Our agency equips the welding workshops of technical colleges, and buys by open tender under a framework contract. We need a six-axis arc welding robot arm on its pedestal, with wire feeder and torch.

1. Payload 6 kg. The wrist must hold 12 N m about axes 4 and 5, and 3.75 N m about axis 6.
2. Reach 1445 mm from the first axis to the wrist centre.
3. Travel: axis 1 ±165°; axis 2 150° forward and 90° back; axis 3 90° down and 175° up and back; axis 4 ±180°; axis 5 ±135°; axis 6 ±360°.
4. Speed: 240, 240, 220, 430, 430 and 650°/s.
5. Repeatability at the wire's tip within ±0.1 mm.
6. The torch bolts to an ISO 9409-1-63-4-M6 flange. Its cable ends in a plug 40 mm across, must not catch on the work, and must be changeable without cutting it.
7. The arm's foot stands 600 mm above the floor. The pedestal covers at most 550 × 550 mm. Everything together weighs at most 280 kg.
8. Our cabinets feed 200 V servo motors; our welding sources give 200 A continuously.
9. Spatter, fume and dust: IP54, and IP67 at the wrist.
10. Axes 1 to 3 need hard stops that survive a run-on at full speed.
11. College technicians must be able to renew motors, reducers and bearings from catalogues, with hand tools.
12. 400 a year, at a works cost of about €12,000 each without the cabinet.

The maker machines bought castings and cuts gears. It cannot grind gear teeth, and its boring head ends at 100 mm.

## Design

**Reach, and where the lower arm stands**

I set the shoulder 165 mm in front of axis 1, make the lower arm 550 mm long, and put the wrist centre 700 mm out on a roll axis 210 mm above the elbow. That gives 165 + 550 + √(700² + 210²) = 1446 mm.

The elbow's 175° backward decides the layout. At that end the roll axis lies 209 mm below the elbow, just where a lower arm in the middle plane would stand. A fork would have to stay open for some 300 mm below the elbow. So the lower arm stands wholly to one side, and the elbow bolts to its flank.

The price is twist. With the arm level, some 50 kg beyond the elbow hangs about 0.19 m off the lower arm's own middle, or roughly 90 N m. An open ribbed arm would cast without a core but is soft in twist. I close it into a box with 8 mm walls, and the cables climb inside.

**Six drives against the speeds**

Ratios follow from speed. At full speed the motors turn 4756, 3240, 4620, 4778, 4778 and 4424 rpm. Five are good for 5000 rpm and the shoulder's for 4000.

Rated torque is motor torque × ratio × 0.8, unless the gearing gives less:

- J1: 457 N m. The axis is vertical, so this only accelerates.
- J2: 8.4 × 81 × 0.8 = 544 N m. Weight and payload at full reach ask an estimated 474, to be confirmed on weighed castings. Of the three big axes this is the tightest, and the reason why the moving links are aluminium.
- J3: 242 N m against an estimated 170 in the worst pose, leaving out the feeder's help as a counterweight.
- J4: 34 N m against 12, plus the forearm's off-axis weight. The 22 N m left would hold 15 kg hung 150 mm out, further than its centre of mass lies.
- J5: 16 N m, limited by the reducer, against 12 and about 2.4 for the wrist itself.
- J6: 5.2 N m against 3.75.

J1 to J3 use catalogue cycloidal reducers with their main bearings inside, so a technician changes one unit and sets no bearing. J1's is hollow for the cables. J5 is a hollow strain wave unit with its own crossed roller bearing.

**A way through for the torch cable**

A cable slung outside the arm is cheap, but it whips and catches on fixtures. I lead it through the roll axis and the last axis. The narrowest place for the 40 mm plug is the 41 mm liner in the wrist; the sleeve at J4 has 44 mm. Between the two, the forearm keeps to one side and lets the cable run free. A swivel behind the torch lets J6 turn without twisting the cable.

A hollow strain wave unit big enough for J4 would be the simplest drive, but the cost aim rules it out. The maker cuts gears, so a 20:1 catalogue gearbox drives a 36/120 spur pair round the hollow shaft. Unground teeth need backlash, so I split the wheel. Five springs of about 90 N at 48.5 mm radius twist its halves apart with 22 N m, and the mesh has no play until the load exceeds that.

J6 gets plain hobbed gears, 40.8:1. Their play is 3.6 arc minutes, but the contact tip is only 50 mm off this axis, so it moves 0.05 mm there. Springs would buy little.

The J5 motor could sit on its axis, but at 110 mm long it would make the hand wide just where it must enter a joint. It lies at the forearm's root and drives by a toothed belt.

**Iron below, aluminium above**

At 400 a year a die-casting tool for a forearm does not pay. Sand castings, machined only on their seats, do. Lower arm, elbow, forearm and wrist are A356, ordered tempered to T6. Each wants draft, 2.5 mm of stock on machined faces, and seats that can be reached from few sides.

Base and turret are ductile iron because of the stops. From full speed and reach the J1 stop may see 85 kN; lug and striker yield at about 130 kN. Both are estimates to be tested. Urethane pads take the first of the blow.

Gears are 42CrMo4, hobbed and induction hardened, except the small J6 motor pinion, which is hardened through. Brackets and plates are laser-cut sheet. The pedestal is a 250 mm square tube of 8 mm wall between two steel plates, with its top faced after welding. Under some 600 N m it tilts by ML/EI = 0.00002 rad, which is 0.03 mm at full reach.

Seats over 100 mm are beyond the boring head and must be milled in circles. That suits most of them, but the 165 H7 seat of the J4 bearing needs gauging and a corrected last pass.

**Cables that twist and bend**

The motor cables rise through J1 and are clamped on both sides of it. The free length is 510 mm, so 165° is 324° a metre against the cable's 360. That holds only if the upper clip is closed with J1 at zero, so a gauge drops into notches in base and turret first. At J2 and J3 the harness crosses in open loops of conduit. At J4 two 5 mm strands wind round the fixed torch sleeve in a 10.5 mm gap, and at J5 the wires pass through the reducer.

The welding lead is 50 mm², so 200 A is 4 A/mm². The torch cable has ten strands of 6 mm², or 3.3 A/mm², round three hoses.

**Building and mending it**

The pedestal is anchored, then base and turret go on as one. Shoulder drive, lower arm, elbow, forearm and wrist follow. The harness comes in four lengths that plug together in the shoulder, barrel and forearm, so a damaged one is changed alone. Hub covers are in halves and close round cables already laid. Feeder and torch come last, and the encoders are set by the notches.

The J6 spindle's bearings come out with a hot-air gun and a hand puller, once the J6 motor is off. In a casting at 100 °C the 65 mm seat outgrows its ring, though that is as warm, by 65 × 80 × 0.000009 = 0.047 mm, and the press is at most 0.039. The inner rings are set in a retaining compound that shears at 12 N/mm² at most. The larger then lets go at π × 60 × 10 × 12 = 23 kN, within a 50 kN puller; a strong compound of 30 N/mm² would ask 57. A plain shoulder would leave the claws 0.5 mm of the rear ring, so two flats in each shoulder bare at least 2.3 mm.

**Check against the brief**

1. Payload and wrist moments: met on rated torque at J4, 34 N m, and at J6, 5.2. Not yet shown at J5 and J2: beyond the payload and the links' own weight J5 has only about 1.6 of its 16 N m to spare, which must also bend the torch cable, and J2 about 70, so both are to be confirmed on weighed parts and a measured cable. If J5 falls short, it needs a larger reducer, and beyond 17 N m a larger motor too.
2. Reach: met, 1446 mm.
3. Travel: the joints reach it, and the stops of J1 to J3 lie 1° beyond. It is missed for the cables, which the full ranges of J2 to J5 bend or twist too far, as below.
4. Speed: met on motor speed; acceleration is to be tested.
5. Repeatability: to be tested.
6. Flange: met for screws, pin and the 80 mm outer pilot. The standard's 40 mm centring bore is missed, as it is opened to 45 mm for the cable; the buyer has to be asked whether the outer pilot is enough. Changing the cable: met; the plug has 0.5 mm a side at the tightest place. Catching on the work: to be tested, as the cable runs free above the forearm.
7. Height 600 mm and footprint 460 × 460 mm: met. Mass about 240 kg: met by estimate, to be weighed.
8. Supply: met for voltage, with 200 V motors. For 200 A without a break it is open: torch and swivel are listed for 350 A, but their duty cycle must be had from the makers, and the lead's heat in the closed arm worked out.
9. Sealing: to be tested. Shaft seals, O-rings and liquid gasket are provided, but J5 has no shaft seal in the model: its reducer's own must be confirmed for IP67, or one added.
10. Stops: to be tested. From full speed a pad bottoms, so after such a crash it is renewed and the reducer inspected. At J2 and J3, where lugs are aluminium, the blow and the lugs' strength must be calculated first.
11. Service: motors, reducers and bearings are catalogue units. The work with hand tools is to be tried, first on the J6 spindle's bearings, where puller and hot-air gun are enough by the sums above. Whether the wire's tip keeps within ±0.1 mm on so weak a compound has to be tested. Reducer pilots must be checked on their makers' drawings before seats are cut.
12. Cost: not costed; parts and hours must be priced at 400 a year against the €12,000 before release. Sand castings, laser-cut sheet, the spur pair at J4 and the plain gears at J6 serve it.

The weak spots are cables. At the far ends of J2 and J3 the conduit loops flex as on 45 mm, where 90 would be kind to them, and the welding supply's loops beside them are also bent too sharply. Over the full ranges of J4 and J5 the torch cable twists 245° each way, where 171 is advisable, and it bends tighter than it should. That is the price of the full wrist travel and a slim arm. The torch cable is a wear part and the loops are inspected at each service, but a core that fails between two services can start a fire or leave the arm live. So before release the loops at J2 and J3 must be longer, with the conduit bending on 90 mm, though they will stand out further; whether they then clear arm, turret and fixtures over the full travel has to be tried. The torch cable and the welding supply must be led so that they keep within their advised twist and bend; how has still to be worked out. The model has none of these changes yet: it still has the short loops and the present runs of torch cable and welding supply.

design.py (build123d, millimetres) builds the pieces and their assembly, and ends with product, the parts list, where each made piece names the folder of its shop programs. Its other words: bodies: what moves as one, the first standing still; joins: how the copies of a body hold; joints: a tree, each at 0 in the pose drawn; couples: gears, screws, belts and cables; cables: drawn only; order: each copy with the way it comes from, and how far; show: about six seconds of the product at work; stands: false if it is held, hung or bolted down; mounted: what a wall, door or bench holds; yearly: how many are made in a year; spec: the ratings, loads, sizes and flows of such a product; drives: what moves each axis; tools: tool points with their payload; harnesses: wires and cables with their ends, holds and runs, cut to length. Part 1 of 5:

FILE: design.py
"""Six-axis hollow-wrist arc welding robot, 6 kg at 1445 mm, on its pedestal with wire feeder and torch."""
import math
from dataclasses import dataclass, replace
from functools import cache

from build123d import *


# ---------------------------------------------------------------- Axes
PEDESTAL_H = 600
J2_X, J2_Z = 165, 430
ARM_L = 550
J4_Z = 210
FOREARM_L = 700
FLANGE_X = 115
POSE = {"J1": -62, "J2": 7, "J3": 22, "J4": 15, "J5": 79, "J6": 45}
RANGE = {"J1": (-165, 165), "J2": (-90, 150), "J3": (-175, 90), "J4": (-180, 180), "J5": (-135, 135), "J6": (-360, 360)}

# Each link has its own frame: x forward, y to the robot's left, z up.
BASE = Pos(0, 0, PEDESTAL_H) * Rot(0, 0, -90)
TURRET = BASE * Rot(0, 0, POSE["J1"])
ARM = TURRET * Pos(J2_X, 0, J2_Z) * Rot(0, POSE["J2"], 0)
ELBOW = ARM * Pos(0, 0, ARM_L) * Rot(0, POSE["J3"], 0)
FOREARM = ELBOW * Pos(0, 0, J4_Z) * Rot(POSE["J4"], 0, 0)
WRIST = FOREARM * Pos(FOREARM_L, 0, 0) * Rot(0, POSE["J5"], 0)
TOOL = WRIST * Rot(POSE["J6"], 0, 0)

# ---------------------------------------------------------------- Features
STOCK = 2.5  # on cast faces that are machined
DRAFT = 1.5
LEAD_IN = 0.5
FIT = 0.04  # comes off a spigot or shaft that slides into its bore
PILOT_FIT = 0.02  # comes off a pilot that centres a motor, reducer, bearing or tool in its H7 seat
COVER_FIT = 0.15  # comes off the spigot of a cover that locates nothing
PRESS, LIGHT_PRESS = 0.03, 0.015
BOND_FIT = 0.025  # comes off a journal that is set in retaining compound
PITCH = {3: 0.5, 4: 0.7, 5: 0.8, 6: 1, 8: 1.25, 10: 1.5, 16: 2, 25: 1.5, 32: 1.5}
CLEAR = {3: 3.4, 4: 4.5, 5: 5.5, 6: 6.6, 8: 9, 10: 11, 16: 18}
HEAD = {3: 5.5, 4: 7, 5: 8.5, 6: 10, 8: 13, 10: 16, 16: 24}
KEY = {2: 2, 3: 2.5, 4: 3, 5: 4, 6: 5, 8: 6, 10: 8, 16: 14}
WAY = {"+X": Vector(1, 0, 0), "-X": Vector(-1, 0, 0), "+Y": Vector(0, 1, 0), "-Y": Vector(0, -1, 0), "+Z": Vector(0, 0, 1), "-Z": Vector(0, 0, -1)}
CUT = Mode.SUBTRACT


def plane(way, origin=(0, 0, 0)):
    """The work plane at origin that looks that way."""
    return Plane(origin, x_dir=(0, 1, 0) if way[1] == "X" else (1, 0, 0), z_dir=WAY[way])


def place(way, origin=(0, 0, 0), turn=0):
    return plane(way, origin).location * Rot(0, 0, turn)


def point(axis, level, u, v):
    """The point at that level along an axis; u and v are the other two coordinates in the order x, y, z."""
    return Vector({"X": (level, u, v), "Y": (u, level, v), "Z": (u, v, level)}[axis[-1]])


def polar(r, angle, centre=(0, 0)):
    return centre[0] + r * math.cos(math.radians(angle)), centre[1] + r * math.sin(math.radians(angle))


def circle_of(count, pcd, start=0, centre=(0, 0)):
    return [polar(pcd / 2, start + 360 * k / count, centre) for k in range(count)]


def grid(us, vs):
    return [(u, v) for u in us for v in vs]


def rounded(u0, u1, v0, v1, r):
    """The discs at the corners of a rounded rectangle."""
    return [(u0 + r, v0 + r, r), (u1 - r, v0 + r, r), (u1 - r, v1 - r, r), (u0 + r, v1 - r, r)]


def square(side, r):
    return rounded(-side / 2, side / 2, -side / 2, side / 2, r)


def sector(centre, r0, r1, a0, a1, back=0):
    """The discs of a ring's sector with rounded corners; its end faces are set back from the radii at a0 and a1."""
    def corner(r, angle, side):
        return *polar(r, angle + side * math.degrees(math.asin((back + 3) / r)), centre), 3

    return [corner(r1 - 2.99, a0, 1), (*centre, r1), corner(r1 - 2.99, a1, -1), corner(r0 + 3.01, a1, -1), (*centre, -r0), corner(r0 + 3.01, a0, 1)]


def inset(discs, by):
    return [(u, v, r - by) for u, v, r in discs]


def arcs(discs):
    """An outline is a band drawn anticlockwise round discs (u, v, r); r is negative where it is hollow. Gives each disc with the angles at which the band meets and leaves it."""
    normals = [math.degrees(math.atan2(b[1] - a[1], b[0] - a[0]) + math.asin((a[2] - b[2]) / math.dist(a[:2], b[:2]))) - 90 for a, b in zip(discs, discs[1:] + discs[:1])]
    return [(disc, a, a + ((b - a) % 360 if disc[2] > 0 else -((a - b) % 360))) for disc, a, b in zip(discs, normals[-1:] + normals, normals)]


def outline(axis, level, discs):
    if len(discs) == 1:
        return Wire.make_circle(discs[0][2], plane("+" + axis[-1], point(axis, level, *discs[0][:2])))
    bends = [[point(axis, level, *polar(r, t, (u, v))) for t in (a, (a + b) / 2, b)] for (u, v, r), a, b in arcs(discs)]
    return Wire([edge for this, after in zip(bends, bends[1:] + bends[:1]) for edge in (Edge.make_three_point_arc(*this), Edge.make_line(this[2], after[0]))])


def round_off(solid, axis, level, radius):
    return solid.fillet(radius, [e for e in solid.edges() if abs(e.center().dot(WAY["+" + axis[-1]]) - level) < 1e-4]) if radius else solid


def prism(axis, discs, start, end, draft=0, edge=0):
    """An outline drawn along an axis from start to end, narrowing by the draft, with the far edge rounded."""
    near = outline(axis, start, discs)
    if draft:
        solid = Solid.make_loft([near, outline(axis, end, inset(discs, abs(end - start) * math.tan(math.radians(draft))))], ruled=True)
    else:
        solid = Solid.extrude(Face(near), point(axis, end - start, 0, 0))
    return round_off(solid, axis, end, edge)


def pad(axis, discs, start, end, draft=0, edge=0, mode=Mode.ADD):
    add(prism(axis, discs, start, end, draft, edge), mode=mode)


def domed(axis, foot, start, crown, end, edge=0):
    """A skin that rises steeply from one outline and curves in to another with as many discs."""
    def between(share):
        return [tuple(a + share * (b - a) for a, b in zip(*pair)) for pair in zip(foot, crown)]

    taper = abs(end - start) * math.tan(math.radians(DRAFT))
    solid = Solid.make_loft([outline(axis, start + height * (end - start), inset(between(height ** 2), height * taper)) for height in (0, 0.25, 0.5, 0.75, 1)])
    return round_off(solid, axis, end, edge)


def section(profile):
    """The half section of a round piece from corners (radius, level); a third number rounds the corner, or chamfers it if negative."""
    face = Face(Wire.make_polygon([p[:2] for p in profile]))
    for r, level, size in (p for p in profile if len(p) == 3):
        corner = [face.vertices().sort_by_distance((r, level, 0))[0]]
        face = face.fillet_2d(size, corner) if size > 0 else face.chamfer_2d(-size, -size, corner)
    return face


def revolved(axis, profile, centre=(0, 0), mode=Mode.ADD):
    origin, along, seam = point(axis, 0, *centre), WAY["+" + axis], WAY["+Z" if axis == "X" else "-X"]
    revolve(Plane(origin, x_dir=seam, z_dir=seam.cross(along)) * section(profile), Axis(origin, along), mode=mode)


def ring(bore, outer, start, end, chamfer=0):
    edge = (-chamfer,) if chamfer else ()
    return [(bore / 2, start), (outer / 2, start, *edge), (outer / 2, end, *edge), (bore / 2, end)]


def blend(body, solid, radius):
    """Joins a solid to the body with a fillet all round where they meet."""
    before = body.part
    add(solid)
    fillet(new_edges(before, solid, combined=body.part), radius)


@dataclass
class Feature:
    """What one tool cuts, in the face that looks that way at that level."""
    way: str
    level: float

    def below(self, depth):
        return self.level - depth if self.way[0] == "+" else self.level + depth


@dataclass
class Facing(Feature):
    """All that stands up to stock above the level, within an outline."""
    discs: list
    stock: float = STOCK + 0.5

    def cut(self):
        pad(self.way, self.discs, self.level, self.below(-self.stock), mode=CUT)


@dataclass
class Pocket(Feature):
    discs: list
    depth: float

    def cut(self):
        pad(self.way, self.discs, self.level, self.below(self.depth), mode=CUT)


class Slot(Pocket):
    """A narrow pocket between two discs, finished on both flanks."""


def zero_notch(way, level, centre, r, angle, depth=6):
    """Each joint has a notch of 6 mm in both its links. A gauge drops into the two when the axis stands at zero, and the encoder is set there"""
    return Slot(way, level, [(*polar(r + out, angle, centre), 3) for out in (-1, 8)], depth)


@dataclass
class Bore(Feature):
    """A round seat, opened from the hole that is there before; a fit is H7 and has a lead-in."""
    centre: tuple
    d: float
    depth: float
    before: float = 0
    fit: bool = False
    lead: float = LEAD_IN

    def cut(self):
        r, floor = self.d / 2, self.below(self.depth)
        mouth = [(r + self.lead, self.level), (r, self.below(self.lead))] if self.fit and self.lead else [(r, self.level)]
        revolved(self.way[1], [(0, self.level), *mouth, (r, floor), (0, floor)], self.centre, CUT)


class RingFacing(Bore):
    """A face round a hole, cut in circles that keep inside the lugs beside it."""


class RimFacing(Bore):
    """A face out to the edge of a plate. The middle, as wide as `before`, is left for the clamps."""

    def cut(self):
        revolved(self.way[1], ring(self.before, self.d, self.level, self.below(self.depth)), self.centre, CUT)


class BackFacing(Bore):
    """A seat behind a wall, cut through the bore in front of it."""


@dataclass
class Groove(Feature):
    """A groove in a face for an O-ring of that bore, which it squeezes by a quarter."""
    centre: tuple
    bore: float
    cord: float = 2
    width: float = 3
    depth: float = 1.5

    @property
    def r(self):
        return (self.bore + self.cord) / 2

    def cut(self):
        revolved(self.way[1], ring(2 * self.r - self.width, 2 * self.r + self.width, self.level, self.below(self.depth)), self.centre, CUT)

    def seats(self, lift=0):
        return [place(self.way, point(self.way, self.below(self.depth - self.cord / 2 - lift), *self.centre))]


@dataclass
class Spigot(Feature):
    """A round boss with a lead-in, left standing where the face round it is cut down."""
    centre: tuple
    d: float
    depth: float
    around: float

    def cut(self):
        r, floor = self.d / 2, self.below(self.depth)
        revolved(self.way[1], [(r - LEAD_IN, self.level), (self.around / 2, self.level), (self.around / 2, floor), (r, floor), (r, self.below(LEAD_IN))], self.centre, CUT)


@dataclass
class Holes(Feature):
    """Drilled holes; sink is a counterbore's diameter and depth. A tapped hole is drilled three pitches deeper than its thread."""
    spots: list
    d: float
    depth: float
    sink: tuple = (0, 0)
    pitch: float = 0
    ream: bool = False

    @property
    def drill(self):
        return round(self.d - self.pitch - (0.2 if self.d <= 13 else 0.5) * self.ream + 0.01, 1)

    @property
    def drill_depth(self):
        return self.depth + 3 * self.pitch + self.ream

    def cut(self):
        steps = [(self.d, self.depth), self.sink, (self.drill, self.drill_depth)]
        hole = Part() + [prism(self.way, [(0, 0, d / 2)], self.level, self.below(depth)) for d, depth in dict.fromkeys(steps) if d]
        add([Pos(point(self.way, 0, *spot)) * hole for spot in self.spots], mode=CUT)

    def seats(self, lift=0):
        """Where the screws' heads bear."""
        return [place(self.way, point(self.way, self.below(self.sink[1] - lift), *spot)) for spot in self.spots]

    def threads(self):
        return [{"male": False, "d": self.d, "pitch": self.pitch, "from": list(point(self.way, self.level, *spot)), "to": list(point(self.way, self.below(self.depth), *spot))} for spot in self.spots]


class PointedHoles(Holes):
    """Blind holes that end in the drill's point."""

    def cut(self):
        for spot in self.spots:
            revolved(self.way[1], [(0, self.level), (self.d / 2, self.level), (self.d / 2, self.below(self.depth)), (0, self.below(self.depth + 0.3 * self.d))], spot, CUT)


def tapped(way, level, spots, m, depth, sink=(0, 0), pitch=0):
    return Holes(way, level, spots, m, depth, sink, pitch or PITCH[m])


def drilled(way, level, spots, m, depth, sink=0):
    """Clearance holes for screws of that thread."""
    return Holes(way, level, spots, CLEAR[m], depth, (HEAD[m] + 1, sink) if sink else (0, 0))


def reamed(way, level, spots, d, depth, tight=False):
    """Holes for dowels of that size: tight where they are pressed in, else a sliding fit."""
    return Holes(way, level, spots, d + (-0.02 if tight else 0.02), depth, ream=True)


def spot_faces(way, level, spots, d, depth):
    return Holes(way, level, spots, d, depth, (d, depth))


def machine(features):
    for feature in features:
        feature.cut()


@dataclass
class Gear:
    """Involute spur teeth of 20 degrees, between two levels."""
    module: float
    teeth: int
    start: float
    end: float
    shift: float = 0
    backlash: float = 0.04

    @property
    def r(self):
        return self.module * self.teeth / 2

    @property
    def tip(self):
        return self.r + self.module * (1 + self.shift)

    @property
    def root(self):
        return self.tip - 2.25 * self.module

    def cut(self):
        """Cuts the gaps in a blank about z; a tooth stands on +x."""
        pressure, root = math.radians(20), self.root
        base = self.r * math.cos(pressure)
        thickness = self.module * (math.pi / 2 + 2 * self.shift * math.tan(pressure)) - self.backlash

        def half_gap(radius):
            roll = math.acos(min(base / radius, 1))
            return 180 / self.teeth - math.degrees(thickness / (2 * self.r) + math.tan(pressure) - pressure - math.tan(roll) + roll)

        radii = [root + (self.tip + 0.05 - root) * k / 5 for k in range(6)]
        left, right = ([Vector(*polar(r, 180 / self.teeth + side * half_gap(r)), self.start) for r in radii] for side in (1, -1))
        apex = Vector(*polar(self.tip + self.module / 2, 180 / self.teeth), self.start)
        gap = Face(Wire([Edge.make_spline(left), Edge.make_line(left[-1], apex), Edge.make_line(apex, right[-1]), Edge.make_spline(right), Edge.make_line(right[0], left[0])]))
        slot = Solid.extrude(gap, (0, 0, self.end - self.start))
        add([slot.rotate(Axis.Z, 360 * k / self.teeth) for k in range(self.teeth)], mode=CUT)

    def meshing(self, wheel, bearing, wheel_turn=0):
        """The turn at which this gear meshes with a wheel from whose middle it lies at that bearing."""
        return bearing + 180 + 180 / self.teeth + (bearing - wheel_turn) * wheel.teeth / self.teeth


# ---------------------------------------------------------------- Servo motors
@dataclass(frozen=True)
class Motor:
    """An AC servo motor with brake and absolute encoder: flange face on z = 0, shaft up, sockets toward +x."""
    watts: int
    torque: float
    grams: int
    frame: float
    length: float
    flange: float
    pilot: float
    pcd: float
    screw: int
    shaft: float
    reach: float
    key: float = 0
    end_screw: int = 0
    top_rpm: int = 5000

    @property
    def brake_at(self):
        return -round(0.58 * self.length)

    @property
    def encoder_at(self):
        return -round(0.8 * self.length)

    def spots(self, centre=(0, 0), turn=0):
        return circle_of(2 if self.frame == 40 else 4, self.pcd, 45 + turn, centre)

    @property
    def holes(self):
        return drilled("-Z", -self.flange, self.spots(), self.screw, self.flange)

    @property
    def end_tap(self):
        return tapped("+Z", self.reach, [(0, 0)], self.end_screw, 2.5 * self.end_screw)

    @property
    def power_socket(self):
        return self.frame / 2 + 2, 0, (self.brake_at + self.encoder_at) / 2

    @property
    def encoder_socket(self):
        return self.frame / 2 + 2, 0, (self.encoder_at - self.length) / 2


MOTOR = {
    "J1": Motor(1500, 4.8, 5900, 100, 162, 10, 95, 115, 8, 19, 55, 6),
    "J2": Motor(1750, 8.4, 9000, 130, 160, 12, 110, 145, 8, 22, 55, 6, 8, top_rpm=4000),  # 3240 rpm and 177 V of back EMF at full speed
    "J3": Motor(750, 2.4, 3400, 80, 130, 8, 70, 90, 6, 16, 35, 5, 5),
    "J4": Motor(200, 0.64, 1300, 60, 102, 7, 50, 70, 5, 11, 20, 4),
    "J5": Motor(100, 0.32, 700, 40, 110, 5, 30, 46, 4, 8, 30),
    "J6": Motor(50, 0.16, 550, 40, 87, 5, 30, 46, 4, 6, 23),
}
SHAFT_FLAT, POWER_SOCKET_D, ENCODER_SOCKET_D, SOCKET_THREAD = 0.5, 23, 17, 7


def motor_barrel(motor, start, end):
    """The square frame, fluted at its corners for the screws."""
    corner = motor.frame / math.sqrt(2)
    pad("Z", square(motor.frame, 1), start, end)
    for spot in circle_of(4, 2 * corner, 45):
        pad("Z", [(*spot, corner - motor.pcd / 2 + HEAD[motor.screw] / 2 + 1)], start, end, mode=CUT)


@cache
def make_motor_stator(motor):
    with BuildPart() as stator:
        motor_barrel(motor, -motor.flange, motor.brake_at)
        pad("Z", square(motor.frame, motor.frame / 10), 0, -motor.flange)
        revolved("Z", ring(0, motor.pilot - PILOT_FIT, -1, 2.5, LEAD_IN))
        motor.holes.cut()
        revolved("Z", ring(0, motor.frame / 2 + 1, motor.brake_at + 5, -motor.flange - 3), mode=CUT)
        Hole((motor.shaft + 2 + FIT) / 2)
    return stator.part


@cache
def make_motor_rotor(motor):
    with BuildPart() as rotor:
        revolved("Z", ring(0, motor.shaft + 2, motor.encoder_at - 4, 3))
        revolved("Z", ring(0, motor.frame / 2, motor.brake_at + 5.2, -motor.flange - 3.2))
        revolved("Z", ring(0, 0.6 * motor.frame, motor.brake_at - 6, motor.brake_at - 3))  # brake disc
        revolved("Z", ring(0, 0.5 * motor.frame, motor.encoder_at - 5, motor.encoder_at - 4))  # code disc
        revolved("Z", ring(0, motor.shaft - FIT / 2, 0, motor.reach, LEAD_IN))
        if motor.end_screw:
            motor.end_tap.cut()
        if motor.key:
            pad("X", [(0, 8 + motor.key / 2, motor.key / 2 - 0.01), (0, motor.reach - 2 - motor.key / 2, motor.key / 2 - 0.01)], 0.3 * motor.shaft, motor.shaft / 2 + 0.4 * motor.key)
        else:
            pad("X", rounded(-5, 5, 4, motor.reach + 1, 0.5), motor.shaft / 2 - SHAFT_FLAT, motor.shaft, mode=CUT)
    return rotor.part


def motor_socket(motor, mouth, barrel):
    x, y, z = mouth
    if motor.frame >= 100:
        flange = [(u, z + v, r) for u, v, r in square(barrel + 7, 3)]
        pad("X", flange, 0.4 * motor.frame, x)
        pad("X", [(y, z, barrel / 2)], x, x + SOCKET_THREAD)
        for head in inset(flange, 1):  # the socket's screws
            pad("X", [head], x, x + 1.5, edge=1)
    else:
        pad("X", rounded(-9, 9, z - 5, z + 5, 1), 0.36 * motor.frame, x)


@cache
def make_motor_brake(motor):
    with BuildPart() as brake:
        motor_barrel(motor, motor.brake_at, motor.encoder_at)
        chamfer(brake.faces().filter_by(Axis.Z).edges(), 0.6)
        motor_socket(motor, motor.power_socket, POWER_SOCKET_D)
        revolved("Z", ring(0, 0.6 * motor.frame + 1, motor.brake_at - 6.3, motor.brake_at - 2.7), mode=CUT)
        Hole(motor.shaft / 2 + 1.5)
    return brake.part


@cache
def make_motor_encoder(motor):
    with BuildPart() as encoder:
        pad("Z", [(0, 0, 0.47 * motor.frame)], motor.encoder_at, -motor.length, 3, 0.06 * motor.frame)
        motor_socket(motor, motor.encoder_socket, ENCODER_SOCKET_D)
        revolved("Z", ring(0, 0.6 * motor.frame, motor.encoder_at - 9, motor.encoder_at), mode=CUT)
    return encoder.part


def keyway_top(motor):
    return motor.shaft / 2 + 0.4 * motor.key + 0.3


def keyed_bore(motor, start, end):
    revolved("Z", ring(0, motor.shaft, start, end), mode=CUT)
    add(Solid.make_box(keyway_top(motor), motor.key, end - start, Plane((0, -motor.key / 2, start))), mode=CUT)


# ---------------------------------------------------------------- Cycloidal reducers
@dataclass(frozen=True)
class Cycloid:
    """A two-stage cycloidal reducer with its own main bearings and output seal: flange seat on z = 0, output face up."""
    name: str
    ratio: float
    grams: int
    outer: float
    flange: float
    body: float
    back: float
    face: float
    carrier: float
    bore: float
    case_screws: tuple  # count, circle, first angle, thread
    output_screws: tuple

    def case_spots(self, centre=(0, 0)):
        return circle_of(*self.case_screws[:3], centre)

    def output_spots(self, centre=(0, 0)):
        return circle_of(*self.output_screws[:3], centre)

    @property
    def holes(self):
        return drilled("+Z", self.flange, self.case_spots(), self.case_screws[3], self.flange)

    @property
    def taps(self):
        return tapped("+Z", self.face, self.output_spots(), self.output_screws[3], 20)


CYCLOID = {  # catalogue units; pilots and hole circles are checked against their maker's drawings before the seats are cut
    "J1": Cycloid("hollow cycloidal reducer 50C, 32.54 to 1, 490 N m", 32.54, 14600, 222, 24, 182, 11, 59, 150, 60, (8, 204, 37, 10), (9, 118, -10, 10)),
    "J2": Cycloid("cycloidal reducer RV-60N, 81 to 1, 600 N m", 81, 8900, 183, 20, 154, 29, 40, 130, 34, (16, 169, 11.25, 8), (9, 92, 0, 10)),
    "J3": Cycloid("cycloidal reducer 25N, 126 to 1, 245 N m", 126, 3800, 133, 18, 112, 22, 40, 94, 28, (16, 123, 11.25, 5), (9, 70, 0, 8)),
}
ORING_CORD, ORING_GROOVE, ORING_AT = 2, 1.6, -5


def make_reducer_case(unit):
    with BuildPart() as case:
        revolved("Z", ring(unit.carrier + FIT, unit.body - PILOT_FIT, -unit.back, unit.face - 5, 1))
        revolved("Z", ring(unit.body - 4, unit.outer, 0, unit.flange, 0.5))
        revolved("Z", ring(unit.body - 2 * ORING_GROOVE, unit.body, ORING_AT - 1.4, ORING_AT + 1.4), mode=CUT)
        revolved("Z", ring(0, unit.carrier + 10.2, -0.05, unit.flange + 0.05), mode=CUT)  # pin ring between the main bearings
        unit.holes.cut()
    return case.part


def make_reducer_carrier(unit):
    with BuildPart() as carrier:
        revolved("Z", ring(unit.bore, unit.carrier - PILOT_FIT, 1 - unit.back, unit.face, 1))
        revolved("Z", ring(unit.bore, unit.carrier + 10, 0, unit.flange))  # the two discs
        if unit is CYCLOID["J1"]:
            revolved("Z", ring(0, CENTRE_HUB_D + FIT, -unit.back, 6.1), mode=CUT)
            revolved("Z", ring(0, CENTRE_HUB_D + 8.4, -0.1, 6.1), mode=CUT)
            Holes("+Z", unit.face, circle_of(3, 74, 10), 16, unit.face - 10).cut()  # the cranks' bores, by which the grease leaves the discs
        unit.taps.cut()
    return carrier.part


def draw_screw(motor):
    """The screw that draws an input gear onto the motor's shaft."""
    return drilled("+Z", motor.reach + 70, [(0, 0)], motor.end_screw, 70, 55)


def make_reducer_input(unit, motor, motor_at):
    """The input gear, keyed on the motor's shaft; z = 0 is the motor's flange, motor_at from the reducer's seat."""
    with BuildPart() as gear:
        revolved("Z", ring(0, unit.bore - 1, 3, motor.reach + 8, 1))
        revolved("Z", ring(0, motor.shaft, motor.reach, motor_at + unit.face - 4, 1))
        keyed_bore(motor, 3, motor.reach + 1)
        draw_screw(motor).cut()
    return gear.part


CENTRE_HUB_D, CENTRE_HUB_TOP = 84, 18
CENTRE_HUB_TAPS = tapped("-Z", -CENTRE_HUB_TOP, circle_of(6, 72), 5, 11)


def make_reducer_centre_hub():
    with BuildPart() as hub:
        revolved("Z", ring(CYCLOID["J1"].bore, CENTRE_HUB_D - FIT, -CENTRE_HUB_TOP, 6, LEAD_IN))
        revolved("Z", ring(CYCLOID["J1"].bore, CENTRE_HUB_D + 8, 0, 6))
        CENTRE_HUB_TAPS.cut()
    return hub.part


# ---------------------------------------------------------------- Hard stops
# J1 to J3 end both ways between two cast lugs, which are struck along their length. A urethane pad lies between, in plain compression; it is renewed after an overrun at speed.
# At full speed and reach the pad bottoms, and the arm's own spring takes the rest: up to 85 kN at J1, whose ductile iron lug and striker yield at 130 kN and bend before they break.
PAD_W, PAD_H, PAD_T, PAD_TAB, PAD_TAB_T, OVERRUN = 24, 19, 12, 12.5, 3, 1
PAD_SCREWS = drilled("+Z", PAD_TAB_T, grid((-7,), (-6, 6)), 4, PAD_TAB_T)
PAD_CORES = Holes("+Z", PAD_TAB_T, grid((PAD_T / 2,), (-4, 4)), 3, PAD_H)


@dataclass
class Stop(Feature):
    """The lug that carries a joint's two pads: its top, and the angles of its ends on a circle round the axis."""
    centre: tuple
    r: float
    start: float
    end: float

    def lug(self, inward=0):
        return sector(self.centre, self.r - PAD_W / 2 - inward, self.r + PAD_W / 2, self.start, self.end)

    def striker(self, centre, turns, outward=0):
        """The other link's lug; turns is the range through which the pads swing clockwise past that link."""
        return sector(centre, self.r - PAD_W / 2, self.r + PAD_W / 2 + outward, self.end - turns[0] + OVERRUN, self.start + 360 - turns[1] - OVERRUN, PAD_T)

    def seats(self, lift=0):
        return [Plane(point(self.way, self.below(-lift), *polar(self.r, angle, self.centre)), x_dir=point(self.way, 0, *polar(1, angle + side)), z_dir=WAY[self.way]).location
                for angle, side in ((self.start, -90), (self.end, 90))]

    @property
    def taps(self):
        spots = [polar(x, angle + side, polar(self.r + y, angle, self.centre)) for angle, side in ((self.start, -90), (self.end, 90)) for x, y in PAD_SCREWS.spots]
        return tapped(self.way, self.level, spots, 4, 9)


def stop_pad_skin():
    tab = prism("Z", rounded(-PAD_TAB, PAD_T / 2, 0.8 - PAD_W / 2, PAD_W / 2 - 0.8, 3), PAD_TAB_T, 0, DRAFT)
    return prism("Z", rounded(0, PAD_T, -PAD_W / 2, PAD_W / 2, 2), PAD_TAB_T, -PAD_H, DRAFT) + tab


@cache
def make_stop_pad():
    with BuildPart() as stop_pad:
        add(stop_pad_skin())
        machine([PAD_SCREWS, PAD_CORES])
    return stop_pad.part


# ---------------------------------------------------------------- Pedestal
PLATE_T, TOP_PLATE_T = 20, 18  # the top plate is cut from the same sheet as the floor plate, and faced after welding
COLUMN_W, COLUMN_WALL, COLUMN_R, COLUMN_L = 250, 8, 16, PEDESTAL_H - PLATE_T - TOP_PLATE_T
FLOOR_PLATE, TOP_PLATE = square(460, 10), square(340, 8)
FOOT_SPOTS = grid((-138, 138), (-138, 138))
ANCHOR_HOLES = drilled("+Z", PLATE_T, grid((-198, 198), (-180, -60, 60, 180)), 16, PLATE_T)
ANCHOR_SEATS = [seat for seat in ANCHOR_HOLES.seats() if round(seat.position.Y) != 60]
VENT = Holes("+Z", PLATE_T, [(0, 0)], 100, PLATE_T)
DOWEL_SPOTS, PIN_SHANK = [(138, 104), (-138, -104)], 10  # a round dowel and a diamond pin
DOWEL_SEAT, PIN_SEAT = (reamed("+Z", TOP_PLATE_T, [spot], d, TOP_PLATE_T + 1, tight=True) for spot, d in zip(DOWEL_SPOTS, (12, PIN_SHANK)))
TOP_PLATE_CUTS = [RimFacing("+Z", PLATE_T, (0, 0), 490, PLATE_T - TOP_PLATE_T, 280), tapped("+Z", TOP_PLATE_T, FOOT_SPOTS, 16, TOP_PLATE_T + 4), DOWEL_SEAT, PIN_SEAT]
SUPPLY_INLET = tapped("+Y", COLUMN_W / 2, [(0, 70)], 32, COLUMN_WALL + 3)  # the welding supply rises through the column, so that J1 twists a metre of it


def make_floor_plate():
    with BuildPart() as plate:
        pad("Z", FLOOR_PLATE, 0, PLATE_T)
        machine([ANCHOR_HOLES, VENT])
    return plate.part


def make_column():
    with BuildPart() as column:
        with BuildSketch():
            RectangleRounded(COLUMN_W, COLUMN_W, COLUMN_R)
            offset(amount=-COLUMN_WALL, mode=CUT)
        extrude(amount=COLUMN_L)
        SUPPLY_INLET.cut()
    return column.part


def top_plate_blank():
    with BuildPart() as blank:
        pad("Z", TOP_PLATE, 0, PLATE_T)
        VENT.cut()
    return blank.part


def make_top_plate():
    with BuildPart() as plate:
        add(top_plate_blank())
        machine(TOP_PLATE_CUTS)
    return plate.part


# ---------------------------------------------------------------- Base
FOOT, FOOT_T = square(330, 27), 22
DRUM_R, DRUM_TOP_R, DRUM_H = 161, 156, 244
TURRET_Z = 246  # the J1 reducer's seat
J1_FACE = TURRET_Z - CYCLOID["J1"].face
DECK_Z = 167
TUBE_D, TUBE_BORE, TUBE_COLLAR = 55, 50, 72
PANEL_X, PANEL_T = -168, 5  # the connector plate is at the back
PANEL, PANEL_WINDOW = rounded(-80, 80, 32, 152, 8), rounded(-63, 63, 47, 137, 10)
PANEL_SPOTS = grid((-71, 0, 71), (40, 144))
BASE_ROOM = [(0, -STOCK), (DRUM_R - 9, -STOCK), (DRUM_R - 12, DECK_Z, 12), (TUBE_BORE / 2, DECK_Z, 3), (TUBE_BORE / 2, J1_FACE + 8), (0, J1_FACE + 8)]
BASE_WELL = [(0, J1_FACE + 3), (86, J1_FACE + 3, 3), (92, DECK_Z + 15, 5), (DRUM_TOP_R - 12, DECK_Z + 15, 8), (DRUM_TOP_R - 10, DRUM_H + STOCK), (0, DRUM_H + STOCK)]
FOOT_BOLTS = spot_faces("+Z", FOOT_T + 2, FOOT_SPOTS, 30, 3.5)
J1_OUTPUT_SCREWS = drilled("-Z", DECK_Z, CYCLOID["J1"].output_spots(), 10, J1_FACE + 3 - DECK_Z, 2)
J1_STOP, J1_LUG_FOOT, J1_ZERO = Stop("+Z", DRUM_H - 6, (0, 0), 173, 175.5, 184.5), 186, -135
J1_BUTTRESS = replace(J1_STOP, level=J1_STOP.below(PAD_H + 3), r=J1_STOP.r + 1, start=J1_STOP.start - 8, end=J1_STOP.end + 8)  # it bears the lug up to just under the pads
EARTH_TAP = tapped("-X", PANEL_X, [(-60, 18)], 6, 12)
J1_FACE_GROOVE, TUBE_GROOVE = Groove("+Z", J1_FACE, (0, 0), 98), Groove("+Z", J1_FACE - 4, (0, 0), 62)
BASE_DRAINS = Holes("+Z", DECK_Z + 15, circle_of(4, 236, 45), 7, 16)
# Grease enters by the turret's deck and goes down through the J1 reducer into a sump; a passage in a rib leads it to a plug in the drum's side
SUMP_D, SUMP_Z, DRAIN_RIB_R = 92, J1_FACE - 4, 10.5
J1_DRAIN = tapped("+Y", DRUM_R, [(0, DECK_Z + 4)], 14, 19, (20, 5), 1.5)
SUMP_OUTLET, J1_DRAIN_PASSAGE = Holes("+Z", SUMP_Z, [(0, 41)], 8, 10), Holes("+Y", DRUM_R, J1_DRAIN.spots, J1_DRAIN.drill, 125)
BASE_CUTS = [
    Facing("-Z", 0, inset(FOOT, -12), 6),
    *[Pocket("-Z", 0, discs, 3) for discs in (rounded(-85, 85, 115, 180, 10), rounded(-85, 85, -180, -115, 10), rounded(115, 180, -85, 85, 10))],
    J1_OUTPUT_SCREWS,
    drilled("-Z", 0, FOOT_SPOTS, 16, FOOT_T + 1),
    reamed("-Z", 0, DOWEL_SPOTS, 12, 11),
    Facing("+Z", DRUM_H, [(0, 0, DRUM_R)]),
    Bore("+Z", J1_FACE + 3, (0, 0), CYCLOID["J1"].carrier, 3, TUBE_BORE, fit=True),
    Bore("+Z", J1_FACE, (0, 0), SUMP_D, J1_FACE - SUMP_Z, TUBE_BORE), SUMP_OUTLET,
    Bore("+Z", SUMP_Z, (0, 0), TUBE_D, J1_FACE - 3 - DECK_Z, TUBE_BORE, fit=True),
    J1_FACE_GROOVE, TUBE_GROOVE, FOOT_BOLTS,
    Pocket("+Z", J1_STOP.level + 3, rounded(-200, -DRUM_TOP_R - 1.5, -28, 28, 10), 3), J1_STOP.taps,
    zero_notch("+Z", DRUM_H, (0, 0), DRUM_TOP_R, J1_ZERO),
    Facing("-X", PANEL_X, rounded(-95, 95, -5, 165, 5), 8),
    tapped("-X", PANEL_X, PANEL_SPOTS, 5, 12),
    EARTH_TAP,
    J1_DRAIN, J1_DRAIN_PASSAGE,
]


@cache
def base_skin():
    with BuildPart() as skin:
        revolved("Z", [(0, -STOCK), (240, -STOCK), (240, FOOT_T), (DRUM_R, FOOT_T, 14), (DRUM_TOP_R, DRUM_H + STOCK), (0, DRUM_H + STOCK)])
        pad("Z", FOOT, -STOCK, DRUM_H + 10, 1.2, mode=Mode.INTERSECT)
        pad("Z", rounded(PANEL_X - 5.8, -100, -90, 90, 10), -STOCK, 160, DRAFT, 4)
        revolved("Z", BASE_WELL, mode=CUT)
        pad("Z", J1_STOP.lug(inward=10), J1_STOP.level + STOCK, J1_LUG_FOOT, -DRAFT)
        pad("Z", J1_BUTTRESS.lug(inward=10), J1_BUTTRESS.level, J1_LUG_FOOT, -DRAFT)
        pad("Z", sector((0, 0), DRUM_TOP_R - 22, DRUM_TOP_R - 4, J1_STOP.start - 12, J1_STOP.end + 12), DRUM_H + STOCK, DECK_Z + 10, -DRAFT)  # the rim is doubled behind the lug
    return skin.part


@cache
def base_room():
    with BuildPart() as room:
        revolved("Z", BASE_ROOM)
        pad("X", PANEL_WINDOW, -100, PANEL_X - 10)
        pad("Y", [(*J1_DRAIN.spots[0], DRAIN_RIB_R)], DRUM_R, TUBE_D / 2 + 1.5, mode=CUT)
    return room.part


def make_base():
    with BuildPart() as base:
        add(base_skin())
        add(base_room(), mode=CUT)
        machine([BASE_DRAINS, *BASE_CUTS])
    return base.part


# ---------------------------------------------------------------- Turret
TURRET_TOP, TURRET_PAD_Z = 298, 318
J1_SEAL = TUBE_D, 63, 5
J1_WHEEL = Gear(1.5, 95, 0, 14, backlash=0.06)
J1_PINION = Gear(1.5, 26, 41, 57, backlash=0.06)
J1_MOTOR_BEARING = 59.5
J1_MOTOR_AT = polar(J1_WHEEL.r + J1_PINION.r, J1_MOTOR_BEARING)
J2_AT = (J2_X, J2_Z)
J2_MOTOR_Y, J2_SEAT_Y = 20, -66
J2_HUB_R, J2_ROOM_R = 86, CYCLOID["J2"].body / 2 - 3
J2_FLANGE_R, J2_FLANGE_Y = 93, -44
J2_STOP, J2_ZERO = Stop("+Y", J2_SEAT_Y - 12, (0, 0), 108, 75, 125), 158
J1_STRIKER = [(165.5, 223, 4), (182, 231, 12), (193, 258, 4), (165.5, 258, 4)]
UPRIGHT = [(70, 270, 18), (178, 272, 20), (*J2_AT, J2_HUB_R), (10, 365, -68)]
UPRIGHT_POCKET, POCKET_FLOOR, POCKET_Y = [(146, 304, 11), (185, 304, 11), (206, 349, 9), (146, 335, 11)], [(156, 313, 8), (180, 313, 8), (190, 336, 7), (156, 333, 8)], -26
TURRET_PAD = [(-128, -38, 14), (20, -40, 14), (92, 0, 16), (84, 114, 18), (4, 116, 16), (-128, 40, 14), (-132, 0, 14)]
TURRET_EAR, EAR_Z, EAR_SPOTS = [(-87, 156, 8), (-122, 131, 8), (-143, 30, 8), (-56, 118, 8)], (253, 285), [(-98, 147), (-117, 130)]
POST_SPOTS = grid((-37,), (-30, 30))
HOOD_LIFT, HOOD_POST_L = 35, 60
HOOD_TAPS = tapped("+Z", TURRET_PAD_Z, [(-76, 74), (-84, -41)], 4, 10)
HOOD_POST = tapped("+Z", TURRET_PAD_Z + HOOD_LIFT - HOOD_POST_L + 5, [(-101, 101)], 4, 14, (10, 5))
BOARD_AT, BOARD_LIFT = (-102, 0), 8
BOARD_SPOTS = grid((-21, 21), (-26, 26))
TURRET_PLUGS = [tapped("+Z", TURRET_PAD_Z, [(38, -28)], 10, 10, pitch=1), tapped("+Z", J2_Z + J2_HUB_R + 1, [(J2_X, -22)], 10, 18, (16, 4), 1)]
LOOP_CLIPS, LOOP_CLIP_TURN = tapped("+Z", TURRET_TOP - 1.5, [(40, -112), (-12, -116)], 5, 10.5), 45  # for the motor harness and the welding supply
LOOP_CLIP_SEATS = [Pocket("+Z", LOOP_CLIPS.level + 4, [(*spot, 12), (*polar(-34, LOOP_CLIP_TURN, spot), 14)], 4) for spot in LOOP_CLIPS.spots]  # they run out over the rim
TURRET_TOOLING = Holes("+Z", TURRET_TOP + 2, [polar(130, a) for a in (-56, -130, 22, 118)], 7, 20)
GAUGE_HOLES = [*[PointedHoles("+X", J2_X + J2_FLANGE_R, [(y, J2_Z + z)], d, depth) for y, z, d, depth in ((-56, 0, 4, 6), (-56, -36, 4, 12), (-41.5, -18, 6, 6))],  # for the zeroing gauge
               PointedHoles("+Z", J2_Z + J2_FLANGE_R, [(J2_X + 22, -41.5)], 6, 7), PointedHoles("+Z", EAR_Z[1] - 2, EAR_SPOTS, 5, 10)]
TURRET_CUTS = [
    RingFacing("-Z", TURRET_Z - 6, (0, 0), 2 * DRUM_TOP_R + 3, 6, 168),
    zero_notch("-Z", TURRET_Z, (0, 0), DRUM_TOP_R, J1_ZERO),
    Bore("-Z", TURRET_Z, (0, 0), CYCLOID["J1"].body, 12, 168, fit=True),
    tapped("-Z", TURRET_Z, CYCLOID["J1"].case_spots(), 10, 19),
    Pocket("+Z", TURRET_PAD_Z + 7, rounded(-155, 52, -65, 145, 10), 7),
    Pocket("+Z", TURRET_PAD_Z + 7, rounded(35, 118, 42, 145, 10), 7),
    spot_faces("+Z", TURRET_PAD_Z + 7, [(x, 44) for x in (58, 74, 90)], 40, 7),
    Bore("+Z", TURRET_PAD_Z, J1_MOTOR_AT, MOTOR["J1"].pilot, 4, fit=True),
    Bore("+Z", TURRET_PAD_Z, (0, 0), J1_SEAL[1], J1_SEAL[2] + 1, TUBE_D + 4, fit=True),
    tapped("+Z", TURRET_PAD_Z, MOTOR["J1"].spots(J1_MOTOR_AT), 8, 18),
    tapped("+Z", TURRET_PAD_Z, POST_SPOTS, 6, 14),
    HOOD_TAPS,
    tapped("+Z", TURRET_PAD_Z, [(BOARD_AT[0] + x, y) for x, y in BOARD_SPOTS], 3, 8),
    *LOOP_CLIP_SEATS, LOOP_CLIPS,
    Facing("+Z", J2_Z + J2_HUB_R - 2, rounded(J2_X - 25, J2_X + 25, -33, 32, 7), 15),
    *[Holes("+Z", plug.level, plug.spots, 9, 36) for plug in TURRET_PLUGS],
    *TURRET_PLUGS, HOOD_POST,
    RingFacing("-Y", J2_SEAT_Y - 3, J2_AT, 2 * J2_FLANGE_R + 2, 3, 2 * J2_ROOM_R),
    zero_notch("-Y", J2_SEAT_Y, J2_AT, J2_FLANGE_R - 1, J2_ZERO),
    Bore("-Y", J2_SEAT_Y, J2_AT, CYCLOID["J2"].body, CYCLOID["J2"].back + 2, 2 * J2_ROOM_R, fit=True),
    tapped("-Y", J2_SEAT_Y, CYCLOID["J2"].case_spots(J2_AT), 8, 17),
    Facing("+Y", J2_MOTOR_Y, [(*J2_AT, 92)]),
    Bore("+Y", J2_MOTOR_Y, J2_AT, MOTOR["J2"].pilot, 6, 100, fit=True),
    tapped("+Y", J2_MOTOR_Y, MOTOR["J2"].spots(J2_AT), 8, 17),
]


def upright_pocket():
    return domed("Y", UPRIGHT_POCKET, J2_MOTOR_Y + STOCK, POCKET_FLOOR, POCKET_Y, 4)


@cache
def turret_skin():
    with BuildPart() as upright:
        pad("Y", UPRIGHT, 0, J2_MOTOR_Y + STOCK, DRAFT, 3)
        pad("Y", UPRIGHT, 0, J2_SEAT_Y - STOCK, DRAFT, 3)
        pad("Y", rounded(J2_X - 68, J2_X + 68, J2_Z - 68, J2_Z + 68, 16), 0, J2_MOTOR_Y + STOCK, DRAFT)
        pad("Y", rounded(J2_X - 68, J2_X + 68, J2_Z - 68, J2_Z + 68, 16), 0, -22, 20)
        add(upright_pocket(), mode=CUT)
        revolved("Y", [(0, J2_SEAT_Y - STOCK), (J2_FLANGE_R - 0.7, J2_SEAT_Y - STOCK), (J2_FLANGE_R, J2_FLANGE_Y), (J2_HUB_R - 3, J2_FLANGE_Y + 14), (0, J2_FLANGE_Y + 14)], J2_AT)
        pad("Y", J2_STOP.striker(J2_AT, RANGE["J2"]), J2_STOP.below(PAD_H + 1), J2_SEAT_Y + 2, -DRAFT)
        for side in (22, -22):  # root of the J1 striker
            pad("Y", rounded(DRUM_TOP_R - 8, 199, TURRET_Z + 1, 285, 5), 0, side, 3, 3)
    with BuildPart() as striker:
        for side in (25, -25):
            pad("Y", J1_STRIKER, 0, side, DRAFT)
        pad("Z", J1_STOP.striker((0, 0), RANGE["J1"], outward=20), 200, 270, mode=Mode.INTERSECT)
    with BuildPart() as deck:
        pad("Z", TURRET_PAD, TURRET_TOP - 15, TURRET_PAD_Z + 7)
        pad("X", [(-200, 270, 1), (200, 270, 1), (200, TURRET_PAD_Z, 1), (0, TURRET_PAD_Z + 5, 1), (-200, TURRET_PAD_Z, 1)], -200, 200, mode=Mode.INTERSECT)
    with BuildPart() as ear:
        pad("Z", TURRET_EAR, *EAR_Z)
        pad("Y", rounded(-200, 0, *EAR_Z, 5), 0, 170, 1.1, mode=Mode.INTERSECT)
        fillet([edge for edge in ear.edges() if edge.bounding_box().size.Z < 5], 2.5)
    with BuildPart() as skin:
        revolved("Z", [(0, TURRET_Z - 5), (DRUM_TOP_R, TURRET_Z - 5), (DRUM_TOP_R, TURRET_TOP - 2, 22), (0, TURRET_TOP + 8)])
        add(ear.part)
        add(deck.part)
        add(upright.part)
        add(striker.part)
    return skin.part

@cache
def turret_room():
    low = TURRET_Z - 5
    with BuildPart() as room:
        revolved("Z", [(0, low), (86, low), (84, 286, 6), (TUBE_D / 2 + 2.5, 286, 3), (TUBE_D / 2 + 2.5, TURRET_PAD_Z + 7), (0, TURRET_PAD_Z + 7)])
        revolved("Z", [(115, low), (146, low), (144, 282, 12), (117, 282, 8)])
        pad("Z", rounded(-40, 40, 95, 155, 3), low - 1, 285, -DRAFT, mode=CUT)  # a riser on the rim feeds the deck through this
        revolved("Z", [(0, 257), (25, 257, 3), (25, TURRET_PAD_Z - 3), (0, TURRET_PAD_Z - 3)], J1_MOTOR_AT)
        for side in (POCKET_Y - 8, -56):
            pad("Y", [(128, 282, 12), (178, 282, 12), (194, 326, 12), (104, 328, 12), (104, 314, 12)], -45, side, 2, 8)
        pad("Y", rounded(94, 127, 305, 338, 11), -45, 6, 2, 8)
        revolved("Y", [(0, J2_SEAT_Y - STOCK), (J2_ROOM_R, J2_SEAT_Y - STOCK), (J2_ROOM_R, -10, 8), (50, 4, 4), (50, J2_MOTOR_Y + STOCK), (0, J2_MOTOR_Y + STOCK)], J2_AT)
        revolved("Z", [(0, low), (33, low), (33, 290), (25, 290), (25, 257), (0, 257)], J1_MOTOR_AT, CUT)  # the wall round the pinion
        revolved("Z", [(0, low), (86, low), (84, 286, 6), (0, 286)])
    return room.part


def make_turret():
    with BuildPart() as turret:
        add(turret_skin())
        add(turret_room(), mode=CUT)
        machine([TURRET_TOOLING, *GAUGE_HOLES, *TURRET_CUTS])
    return turret.part


# ---------------------------------------------------------------- Lower arm
J2_FACE_Y = J2_SEAT_Y - CYCLOID["J2"].face
J3_SEAT_Y = -82
J3_FACE_Y = J3_SEAT_Y - CYCLOID["J3"].face
ARM_WAIST_Y, ARM_FLOOR_Y, ARM_PARTING_Y = -138, -177, -186
ARM_BACK_Y, ARM_WALL, ARM_TAPER = -234, 8, 16  # behind its pockets the arm is a closed box, which bears the twist and leads the harness
ARM_HUB_R = 86, 68
ARM_OUTLINE = [(0, 0, ARM_HUB_R[0]), (668, 290, -600), (0, ARM_L, ARM_HUB_R[1]), (-160, 440, -120), (-533, 285, -500), (-195, 150, -150)]
ARM_POCKETS = [[(-24, 148, 11), (53, 160, 11), (49, 208, 11), (-16, 200, 11)], [(-15, 231, 11), (48, 239, 11), (48, 295, 11), (-13, 287, 11)],
               [(-13, 318, 11), (48, 326, 11), (48, 374, 11), (-16, 366, 11)], [(-18, 397, 11), (48, 405, 11), (39, 436, 20), (-11, 430, 20)]]
ARM_SIDE = [(ARM_BACK_Y, -100), (J2_FACE_Y + 3, -100), (J2_FACE_Y + 3, 105), (ARM_WAIST_Y, 200), (ARM_WAIST_Y, 420), (J3_FACE_Y + 3, 475), (J3_FACE_Y + 3, 640), (ARM_BACK_Y, 640)]
ARM_EAR = [(50, 240, 12), (103, 275, 9), (50, 308, 12)]
J3_STOP, J3_ZERO = Stop("+Y", J3_SEAT_Y - 12, (0, ARM_L), 83, -128, -78), 135
ARM_HUBS = [((0, 0), CYCLOID["J2"], J2_FACE_Y, [(0, 0, 70), (42, 106, 20), (-10, 100, 20)]), ((0, ARM_L), CYCLOID["J3"], J3_FACE_Y, [(0, ARM_L, 53), (-14, 480, 14), (34, 484, 14)])]
HUB_WEB, HUB_WINDOW_R, HUB_BOSS_R, HUB_COVER_T = 16, 55, 67.5, 3
TIE_BAR = 28, 62, 6  # the harness is tied to it above its plugs
HUB_COVER_SPOTS = circle_of(6, 2 * HUB_WINDOW_R + 11, -60)
HUB_COVER_SCREWS = drilled("+Z", HUB_COVER_T, HUB_COVER_SPOTS[:3], 4, HUB_COVER_T)
HUB_GLAND, HUB_COVER_GAP = Holes("+Z", HUB_COVER_T, [(0, 0)], 32.5, HUB_COVER_T), 0.2
HUB_SUPPLY = Holes("+Z", HUB_COVER_T, [(0, 38)], 25.5, HUB_COVER_T)  # the welding supply climbs inside the arm beside the motor harness
J2_OUTPUT_SCREWS, J3_OUTPUT_SCREWS = (drilled("-Y", face - HUB_WEB - 2, unit.output_spots(at), unit.output_screws[3], HUB_WEB + 6, 4) for at, unit, face, _ in ARM_HUBS)
ARM_DIMPLES = Holes("+Y", ARM_FLOOR_Y, [(-4, 171), (-8, 428)], 5, 4)  # blind, so that the wiring's room stays shut
# The spent grease of J2 and J3 leaves by a passage in each hub's web and a taper plug in its rear rim; nothing opens into the wiring's room
ARM_PLUGS = [tapped("-X", -rim, [(face - HUB_WEB / 2, at[1])], 10, 12, pitch=1) for (at, _, face, _), rim in zip(ARM_HUBS, ARM_HUB_R)]
ARM_PASSAGES = [Holes("-X", plug.level, plug.spots, 7.5, -plug.level - 12) for plug in ARM_PLUGS]
ARM_SUMPS = [spot_faces("+Y", face, [(-10, at[1])], 17, 11.5) for at, _, face, _ in ARM_HUBS]
ARM_BONDS = tapped("-Y", J2_FACE_Y - HUB_WEB - 11, [(0, -22), (0, 22)], 4, 11, (17, 2))  # for the earth wires, on bosses
ARM_GROOVES = [Groove("+Y", face, at, 50) for at, _, face, _ in ARM_HUBS]
ARM_CUTS = [
    *[Facing("-Y", ARM_BACK_Y - 2, [(*at, HUB_BOSS_R + 1)]) for at, *_ in ARM_HUBS],
    Slot("-Y", ARM_BACK_Y - 2, [(x, ARM_L + 74, 9) for x in (-24, 24)], 52),  # where the gate is milled off
    J2_OUTPUT_SCREWS, J3_OUTPUT_SCREWS, ARM_BONDS,
    tapped("-Y", ARM_BACK_Y - 2, [(x, at[1] + z) for at, *_ in ARM_HUBS for x, z in HUB_COVER_SPOTS], 4, 9),
    *[feature for stop in (J2_STOP, J3_STOP) for feature in (Facing("+Y", stop.level, inset(stop.lug(), -2)), stop.taps)],
    *[Bore("+Y", face + 3, at, unit.carrier, 3, 40, fit=True) for at, unit, face, _ in ARM_HUBS],
    *ARM_GROOVES, *ARM_SUMPS, ARM_DIMPLES,
    zero_notch("+Y", J2_FACE_Y + 3, (0, 0), J2_HUB_R - 2, J2_ZERO), zero_notch("+Y", J3_FACE_Y + 3, (0, ARM_L), 66, J3_ZERO),
]


@cache
def lower_arm_skin():
    with BuildPart() as skin:
        pad("Y", ARM_OUTLINE, ARM_PARTING_Y, -95, DRAFT)
        with BuildSketch(Plane.YZ) as side:
            Polygon(*ARM_SIDE, align=None)
            fillet(side.vertices().filter_by_position(Axis.Y, 0, ARM_L), 80)
        extrude(amount=150, both=True, mode=Mode.INTERSECT)
        inner = [f for f in skin.faces() if f.normal_at().Y > 0.5]
        fillet([e for f in inner for e in f.edges() if sum(e in g.edges() for g in inner) == 1], 3)
        pad("Y", ARM_OUTLINE, ARM_PARTING_Y, ARM_BACK_Y, ARM_TAPER, 12)
        pad("Y", ARM_EAR, ARM_PARTING_Y, ARM_PARTING_Y + 14, 3, 3)
        for at, _, face, _ in ARM_HUBS:
            pad("Y", [(*at, 23)], face + 3, face - 5, 20, 2, CUT)
            pad("Y", [(*at, HUB_BOSS_R)], ARM_PARTING_Y, ARM_BACK_Y - 2 - STOCK, DRAFT)
        for pocket in ARM_POCKETS:
            pad("Y", inset(pocket, -1.5), -100, ARM_FLOOR_Y, 2.5, 6, CUT)
        for stop in (J2_STOP, J3_STOP):
            pad("Y", stop.lug(), stop.level + STOCK, ARM_PARTING_Y, -DRAFT)
    return skin.part


@cache
def lower_arm_room():
    with BuildPart() as room:
        pad("Y", inset(ARM_OUTLINE, ARM_WALL), ARM_PARTING_Y, ARM_BACK_Y + ARM_WALL, ARM_TAPER, 5)
        for at, _, face, recess in ARM_HUBS:
            pad("Y", recess, ARM_PARTING_Y - 1, face - HUB_WEB, 2.5, 4)
            pad("Y", [(*at, HUB_WINDOW_R)], ARM_PARTING_Y - 2, ARM_BACK_Y - 2 - STOCK)
        pad("Y", [TIE_BAR], J2_FACE_Y, ARM_BACK_Y, mode=CUT)
        for spot in ARM_BONDS.spots:
            pad("Y", [(*spot, 8)], J2_FACE_Y - HUB_WEB, ARM_BONDS.level, 5, mode=CUT)
    return room.part


def make_lower_arm():
    with BuildPart() as arm:
        add(lower_arm_skin())
        add(lower_arm_room(), mode=CUT)
        machine([*ARM_CUTS, *ARM_PASSAGES, *ARM_PLUGS])
    return arm.part


@cache
def make_hub_cover():
    """Half a cover. Two slide into the glands' grooves from the sides, round the harnesses as they lie, and their joint is sealed."""
    with BuildPart() as cover:
        revolved("Z", ring(HUB_GLAND.d, 2 * HUB_BOSS_R - 3, 0, HUB_COVER_T))
        split(bisect_by=Plane.YZ.offset(HUB_COVER_GAP / 2))
        machine([HUB_SUPPLY, HUB_COVER_SCREWS])
    return cover.part


# ---------------------------------------------------------------- Elbow
J4_AT, J4_ZERO = (0, J4_Z), 90
HUB_R, HUB_Y, HUB_MOUTH = 75, 103, 114
J3_MOTOR_Y, J3_MOTOR_TURN = -36, 45
BARREL_REAR, BARREL_FRONT, BARREL_REAR_R, BARREL_FRONT_R = 70, 225, 86, 92
J4_BEARING_X, J4_BEARING_W, J4_BEARING_BORE, J4_BEARING_D = 190, 22, 80, 165  # crossed roller bearing 80 x 165 x 22
J4_INNER_SPOTS, J4_OUTER_SPOTS = circle_of(10, 97), circle_of(10, 148)
# The J4 gears run in grease between the bearing and a cast bulkhead; the wiring lies behind the bulkhead
BULKHEAD_X, GEAR_ROOM_X, GEAR_ROOM_R, J4_REAR_SEAL = 112, 127, 63.5, (80, 110, 10)
J4_WHEEL, J4_SCISSOR, J4_PINION = Gear(1, 120, 137, 151), Gear(1, 120, 131, 137), Gear(1, 36, 128, 152)
GEARHEAD_NOSE, PINION_BEARING, PINION_BEARING_X = 40, (12, 24, 6), 154
J4_MOTOR_AT = (-J4_WHEEL.r - J4_PINION.r, J4_Z)
NECK = [(0, 0, 69), (193, 122, 28), (193, 190, 28), (103, 190, 28), (55, 86, -20)]
NECK_HALF = 58
BULGE = [(J4_MOTOR_AT[0] - 6, J4_Z + z, 36) for z in (30, -30)]
BARREL_COVER_SPOTS = [polar(78, a, J4_AT) for a in (-95, -33, 33, 95)]
BULGE_SPOTS = grid((J4_MOTOR_AT[0] - 24,), (J4_Z + 36, J4_Z - 36))  # inside the rim of the J4 motor's hood
ELBOW_COVER_SPOTS = circle_of(4, 130)
BRACKET_X = -80
BRACKET_SPOTS = grid((-20, 60), (-22, 22))
ELBOW_GLAND = tapped("-Y", -NECK_HALF - 1, [(135, 100)], 32, 17, (43, 3.5))
BULGE_CLIPS = tapped("-Y", -120, [(103, J4_Z + 34), (97, J4_Z - 28)], 5, 16, (48, 6))  # for the welding supply
J4_PLUGS = tapped("-Y", -92, grid((164,), (J4_Z + 43, J4_Z - 43)), 10, 28, (16, 18), 1)  # grease inlet and drain
BARREL_BOSS_R, BARREL_CLIP_ANGLES, BARREL_BOND_ANGLES = 63, (-60, 138), (-18, 96)
BARREL_CLIPS = tapped("-X", BARREL_REAR + 20, [polar(BARREL_BOSS_R, a, J4_AT) for a in BARREL_CLIP_ANGLES], 5, 10)
BARREL_BONDS = tapped("-X", BARREL_CLIPS.level, [polar(BARREL_BOSS_R, a, J4_AT) for a in BARREL_BOND_ANGLES], 4, 9)  # for the earth wires
ELBOW_PLUG = tapped("-X", BRACKET_X, [(-54, 0)], 10, 10, pitch=1)
ELBOW_CUTS = [
    RingFacing("-Y", J3_SEAT_Y - 3, (0, 0), CYCLOID["J3"].outer + 4, 3, 104),
    Bore("-Y", J3_SEAT_Y, (0, 0), CYCLOID["J3"].body, 23, 104, fit=True),
    Bore("-Y", J3_MOTOR_Y - 13, (0, 0), MOTOR["J3"].pilot, 17, 62, fit=True, lead=0),
    BackFacing("-Y", J3_MOTOR_Y, (0, 0), 109, 3),
    tapped("-Y", J3_MOTOR_Y - 12, MOTOR["J3"].spots(turn=J3_MOTOR_TURN), 6, 15),
    tapped("-Y", J3_SEAT_Y, CYCLOID["J3"].case_spots(), 5, 14),
    zero_notch("-Y", J3_SEAT_Y - 3, (0, 0), HUB_R - 2, J3_ZERO, 9),
    J4_PLUGS, Holes("-Y", J4_PLUGS.level, J4_PLUGS.spots, 9, 52),
    ELBOW_GLAND,
    BULGE_CLIPS,
    Facing("+Y", HUB_Y, [(0, 0, HUB_R + 1)]),
    Bore("+Y", HUB_Y, (0, 0), HUB_MOUTH, 22, 108, fit=True),
    tapped("+Y", HUB_Y, ELBOW_COVER_SPOTS, 5, 12),
    Facing("+X", BARREL_FRONT, [(*J4_AT, BARREL_FRONT_R + 2)], 5),
    Bore("+X", BARREL_FRONT, J4_AT, J4_BEARING_D, BARREL_FRONT - J4_BEARING_X, 2 * GEAR_ROOM_R, fit=True),
    tapped("+X", J4_BEARING_X, [(y, J4_Z + z) for y, z in J4_OUTER_SPOTS], 5, 13),
    zero_notch("+X", BARREL_FRONT, J4_AT, BARREL_FRONT_R, J4_ZERO),
    Facing("-X", BARREL_REAR, inset([(*J4_AT, BARREL_REAR_R), *BULGE], -2), 6),
    Bore("-X", BARREL_REAR, J4_AT, 140, 16, 132, fit=True),
    tapped("-X", BARREL_REAR, BARREL_COVER_SPOTS + BULGE_SPOTS, 5, 12),
    Bore("-X", BARREL_REAR + 16, J4_AT, 140, 4, 110), BARREL_CLIPS, BARREL_BONDS,
    Bore("-X", BULKHEAD_X, J4_AT, J4_REAR_SEAL[1], J4_REAR_SEAL[2] + 1, 102, fit=True),
    Bore("-X", BULKHEAD_X + J4_REAR_SEAL[2] + 1, J4_AT, J4_REAR_SEAL[1] - 3, 5, 102),
    Bore("-X", BULKHEAD_X, J4_MOTOR_AT, GEARHEAD_NOSE, PINION_BEARING_X - BULKHEAD_X, fit=True),
    Bore("-X", PINION_BEARING_X, J4_MOTOR_AT, PINION_BEARING[1] - LIGHT_PRESS, PINION_BEARING[2], fit=True, lead=0),  # N7: the bearing stays when the drive is drawn out
    spot_faces("-X", PINION_BEARING_X + PINION_BEARING[2], [J4_MOTOR_AT], 20, 1.5),
    Facing("-X", BRACKET_X, rounded(-72, 82, -40, 40, 5), 5),
    tapped("-X", BRACKET_X, BRACKET_SPOTS, 8, 14),
    Holes("-X", BRACKET_X, ELBOW_PLUG.spots, 9, 32),
    ELBOW_PLUG,
]
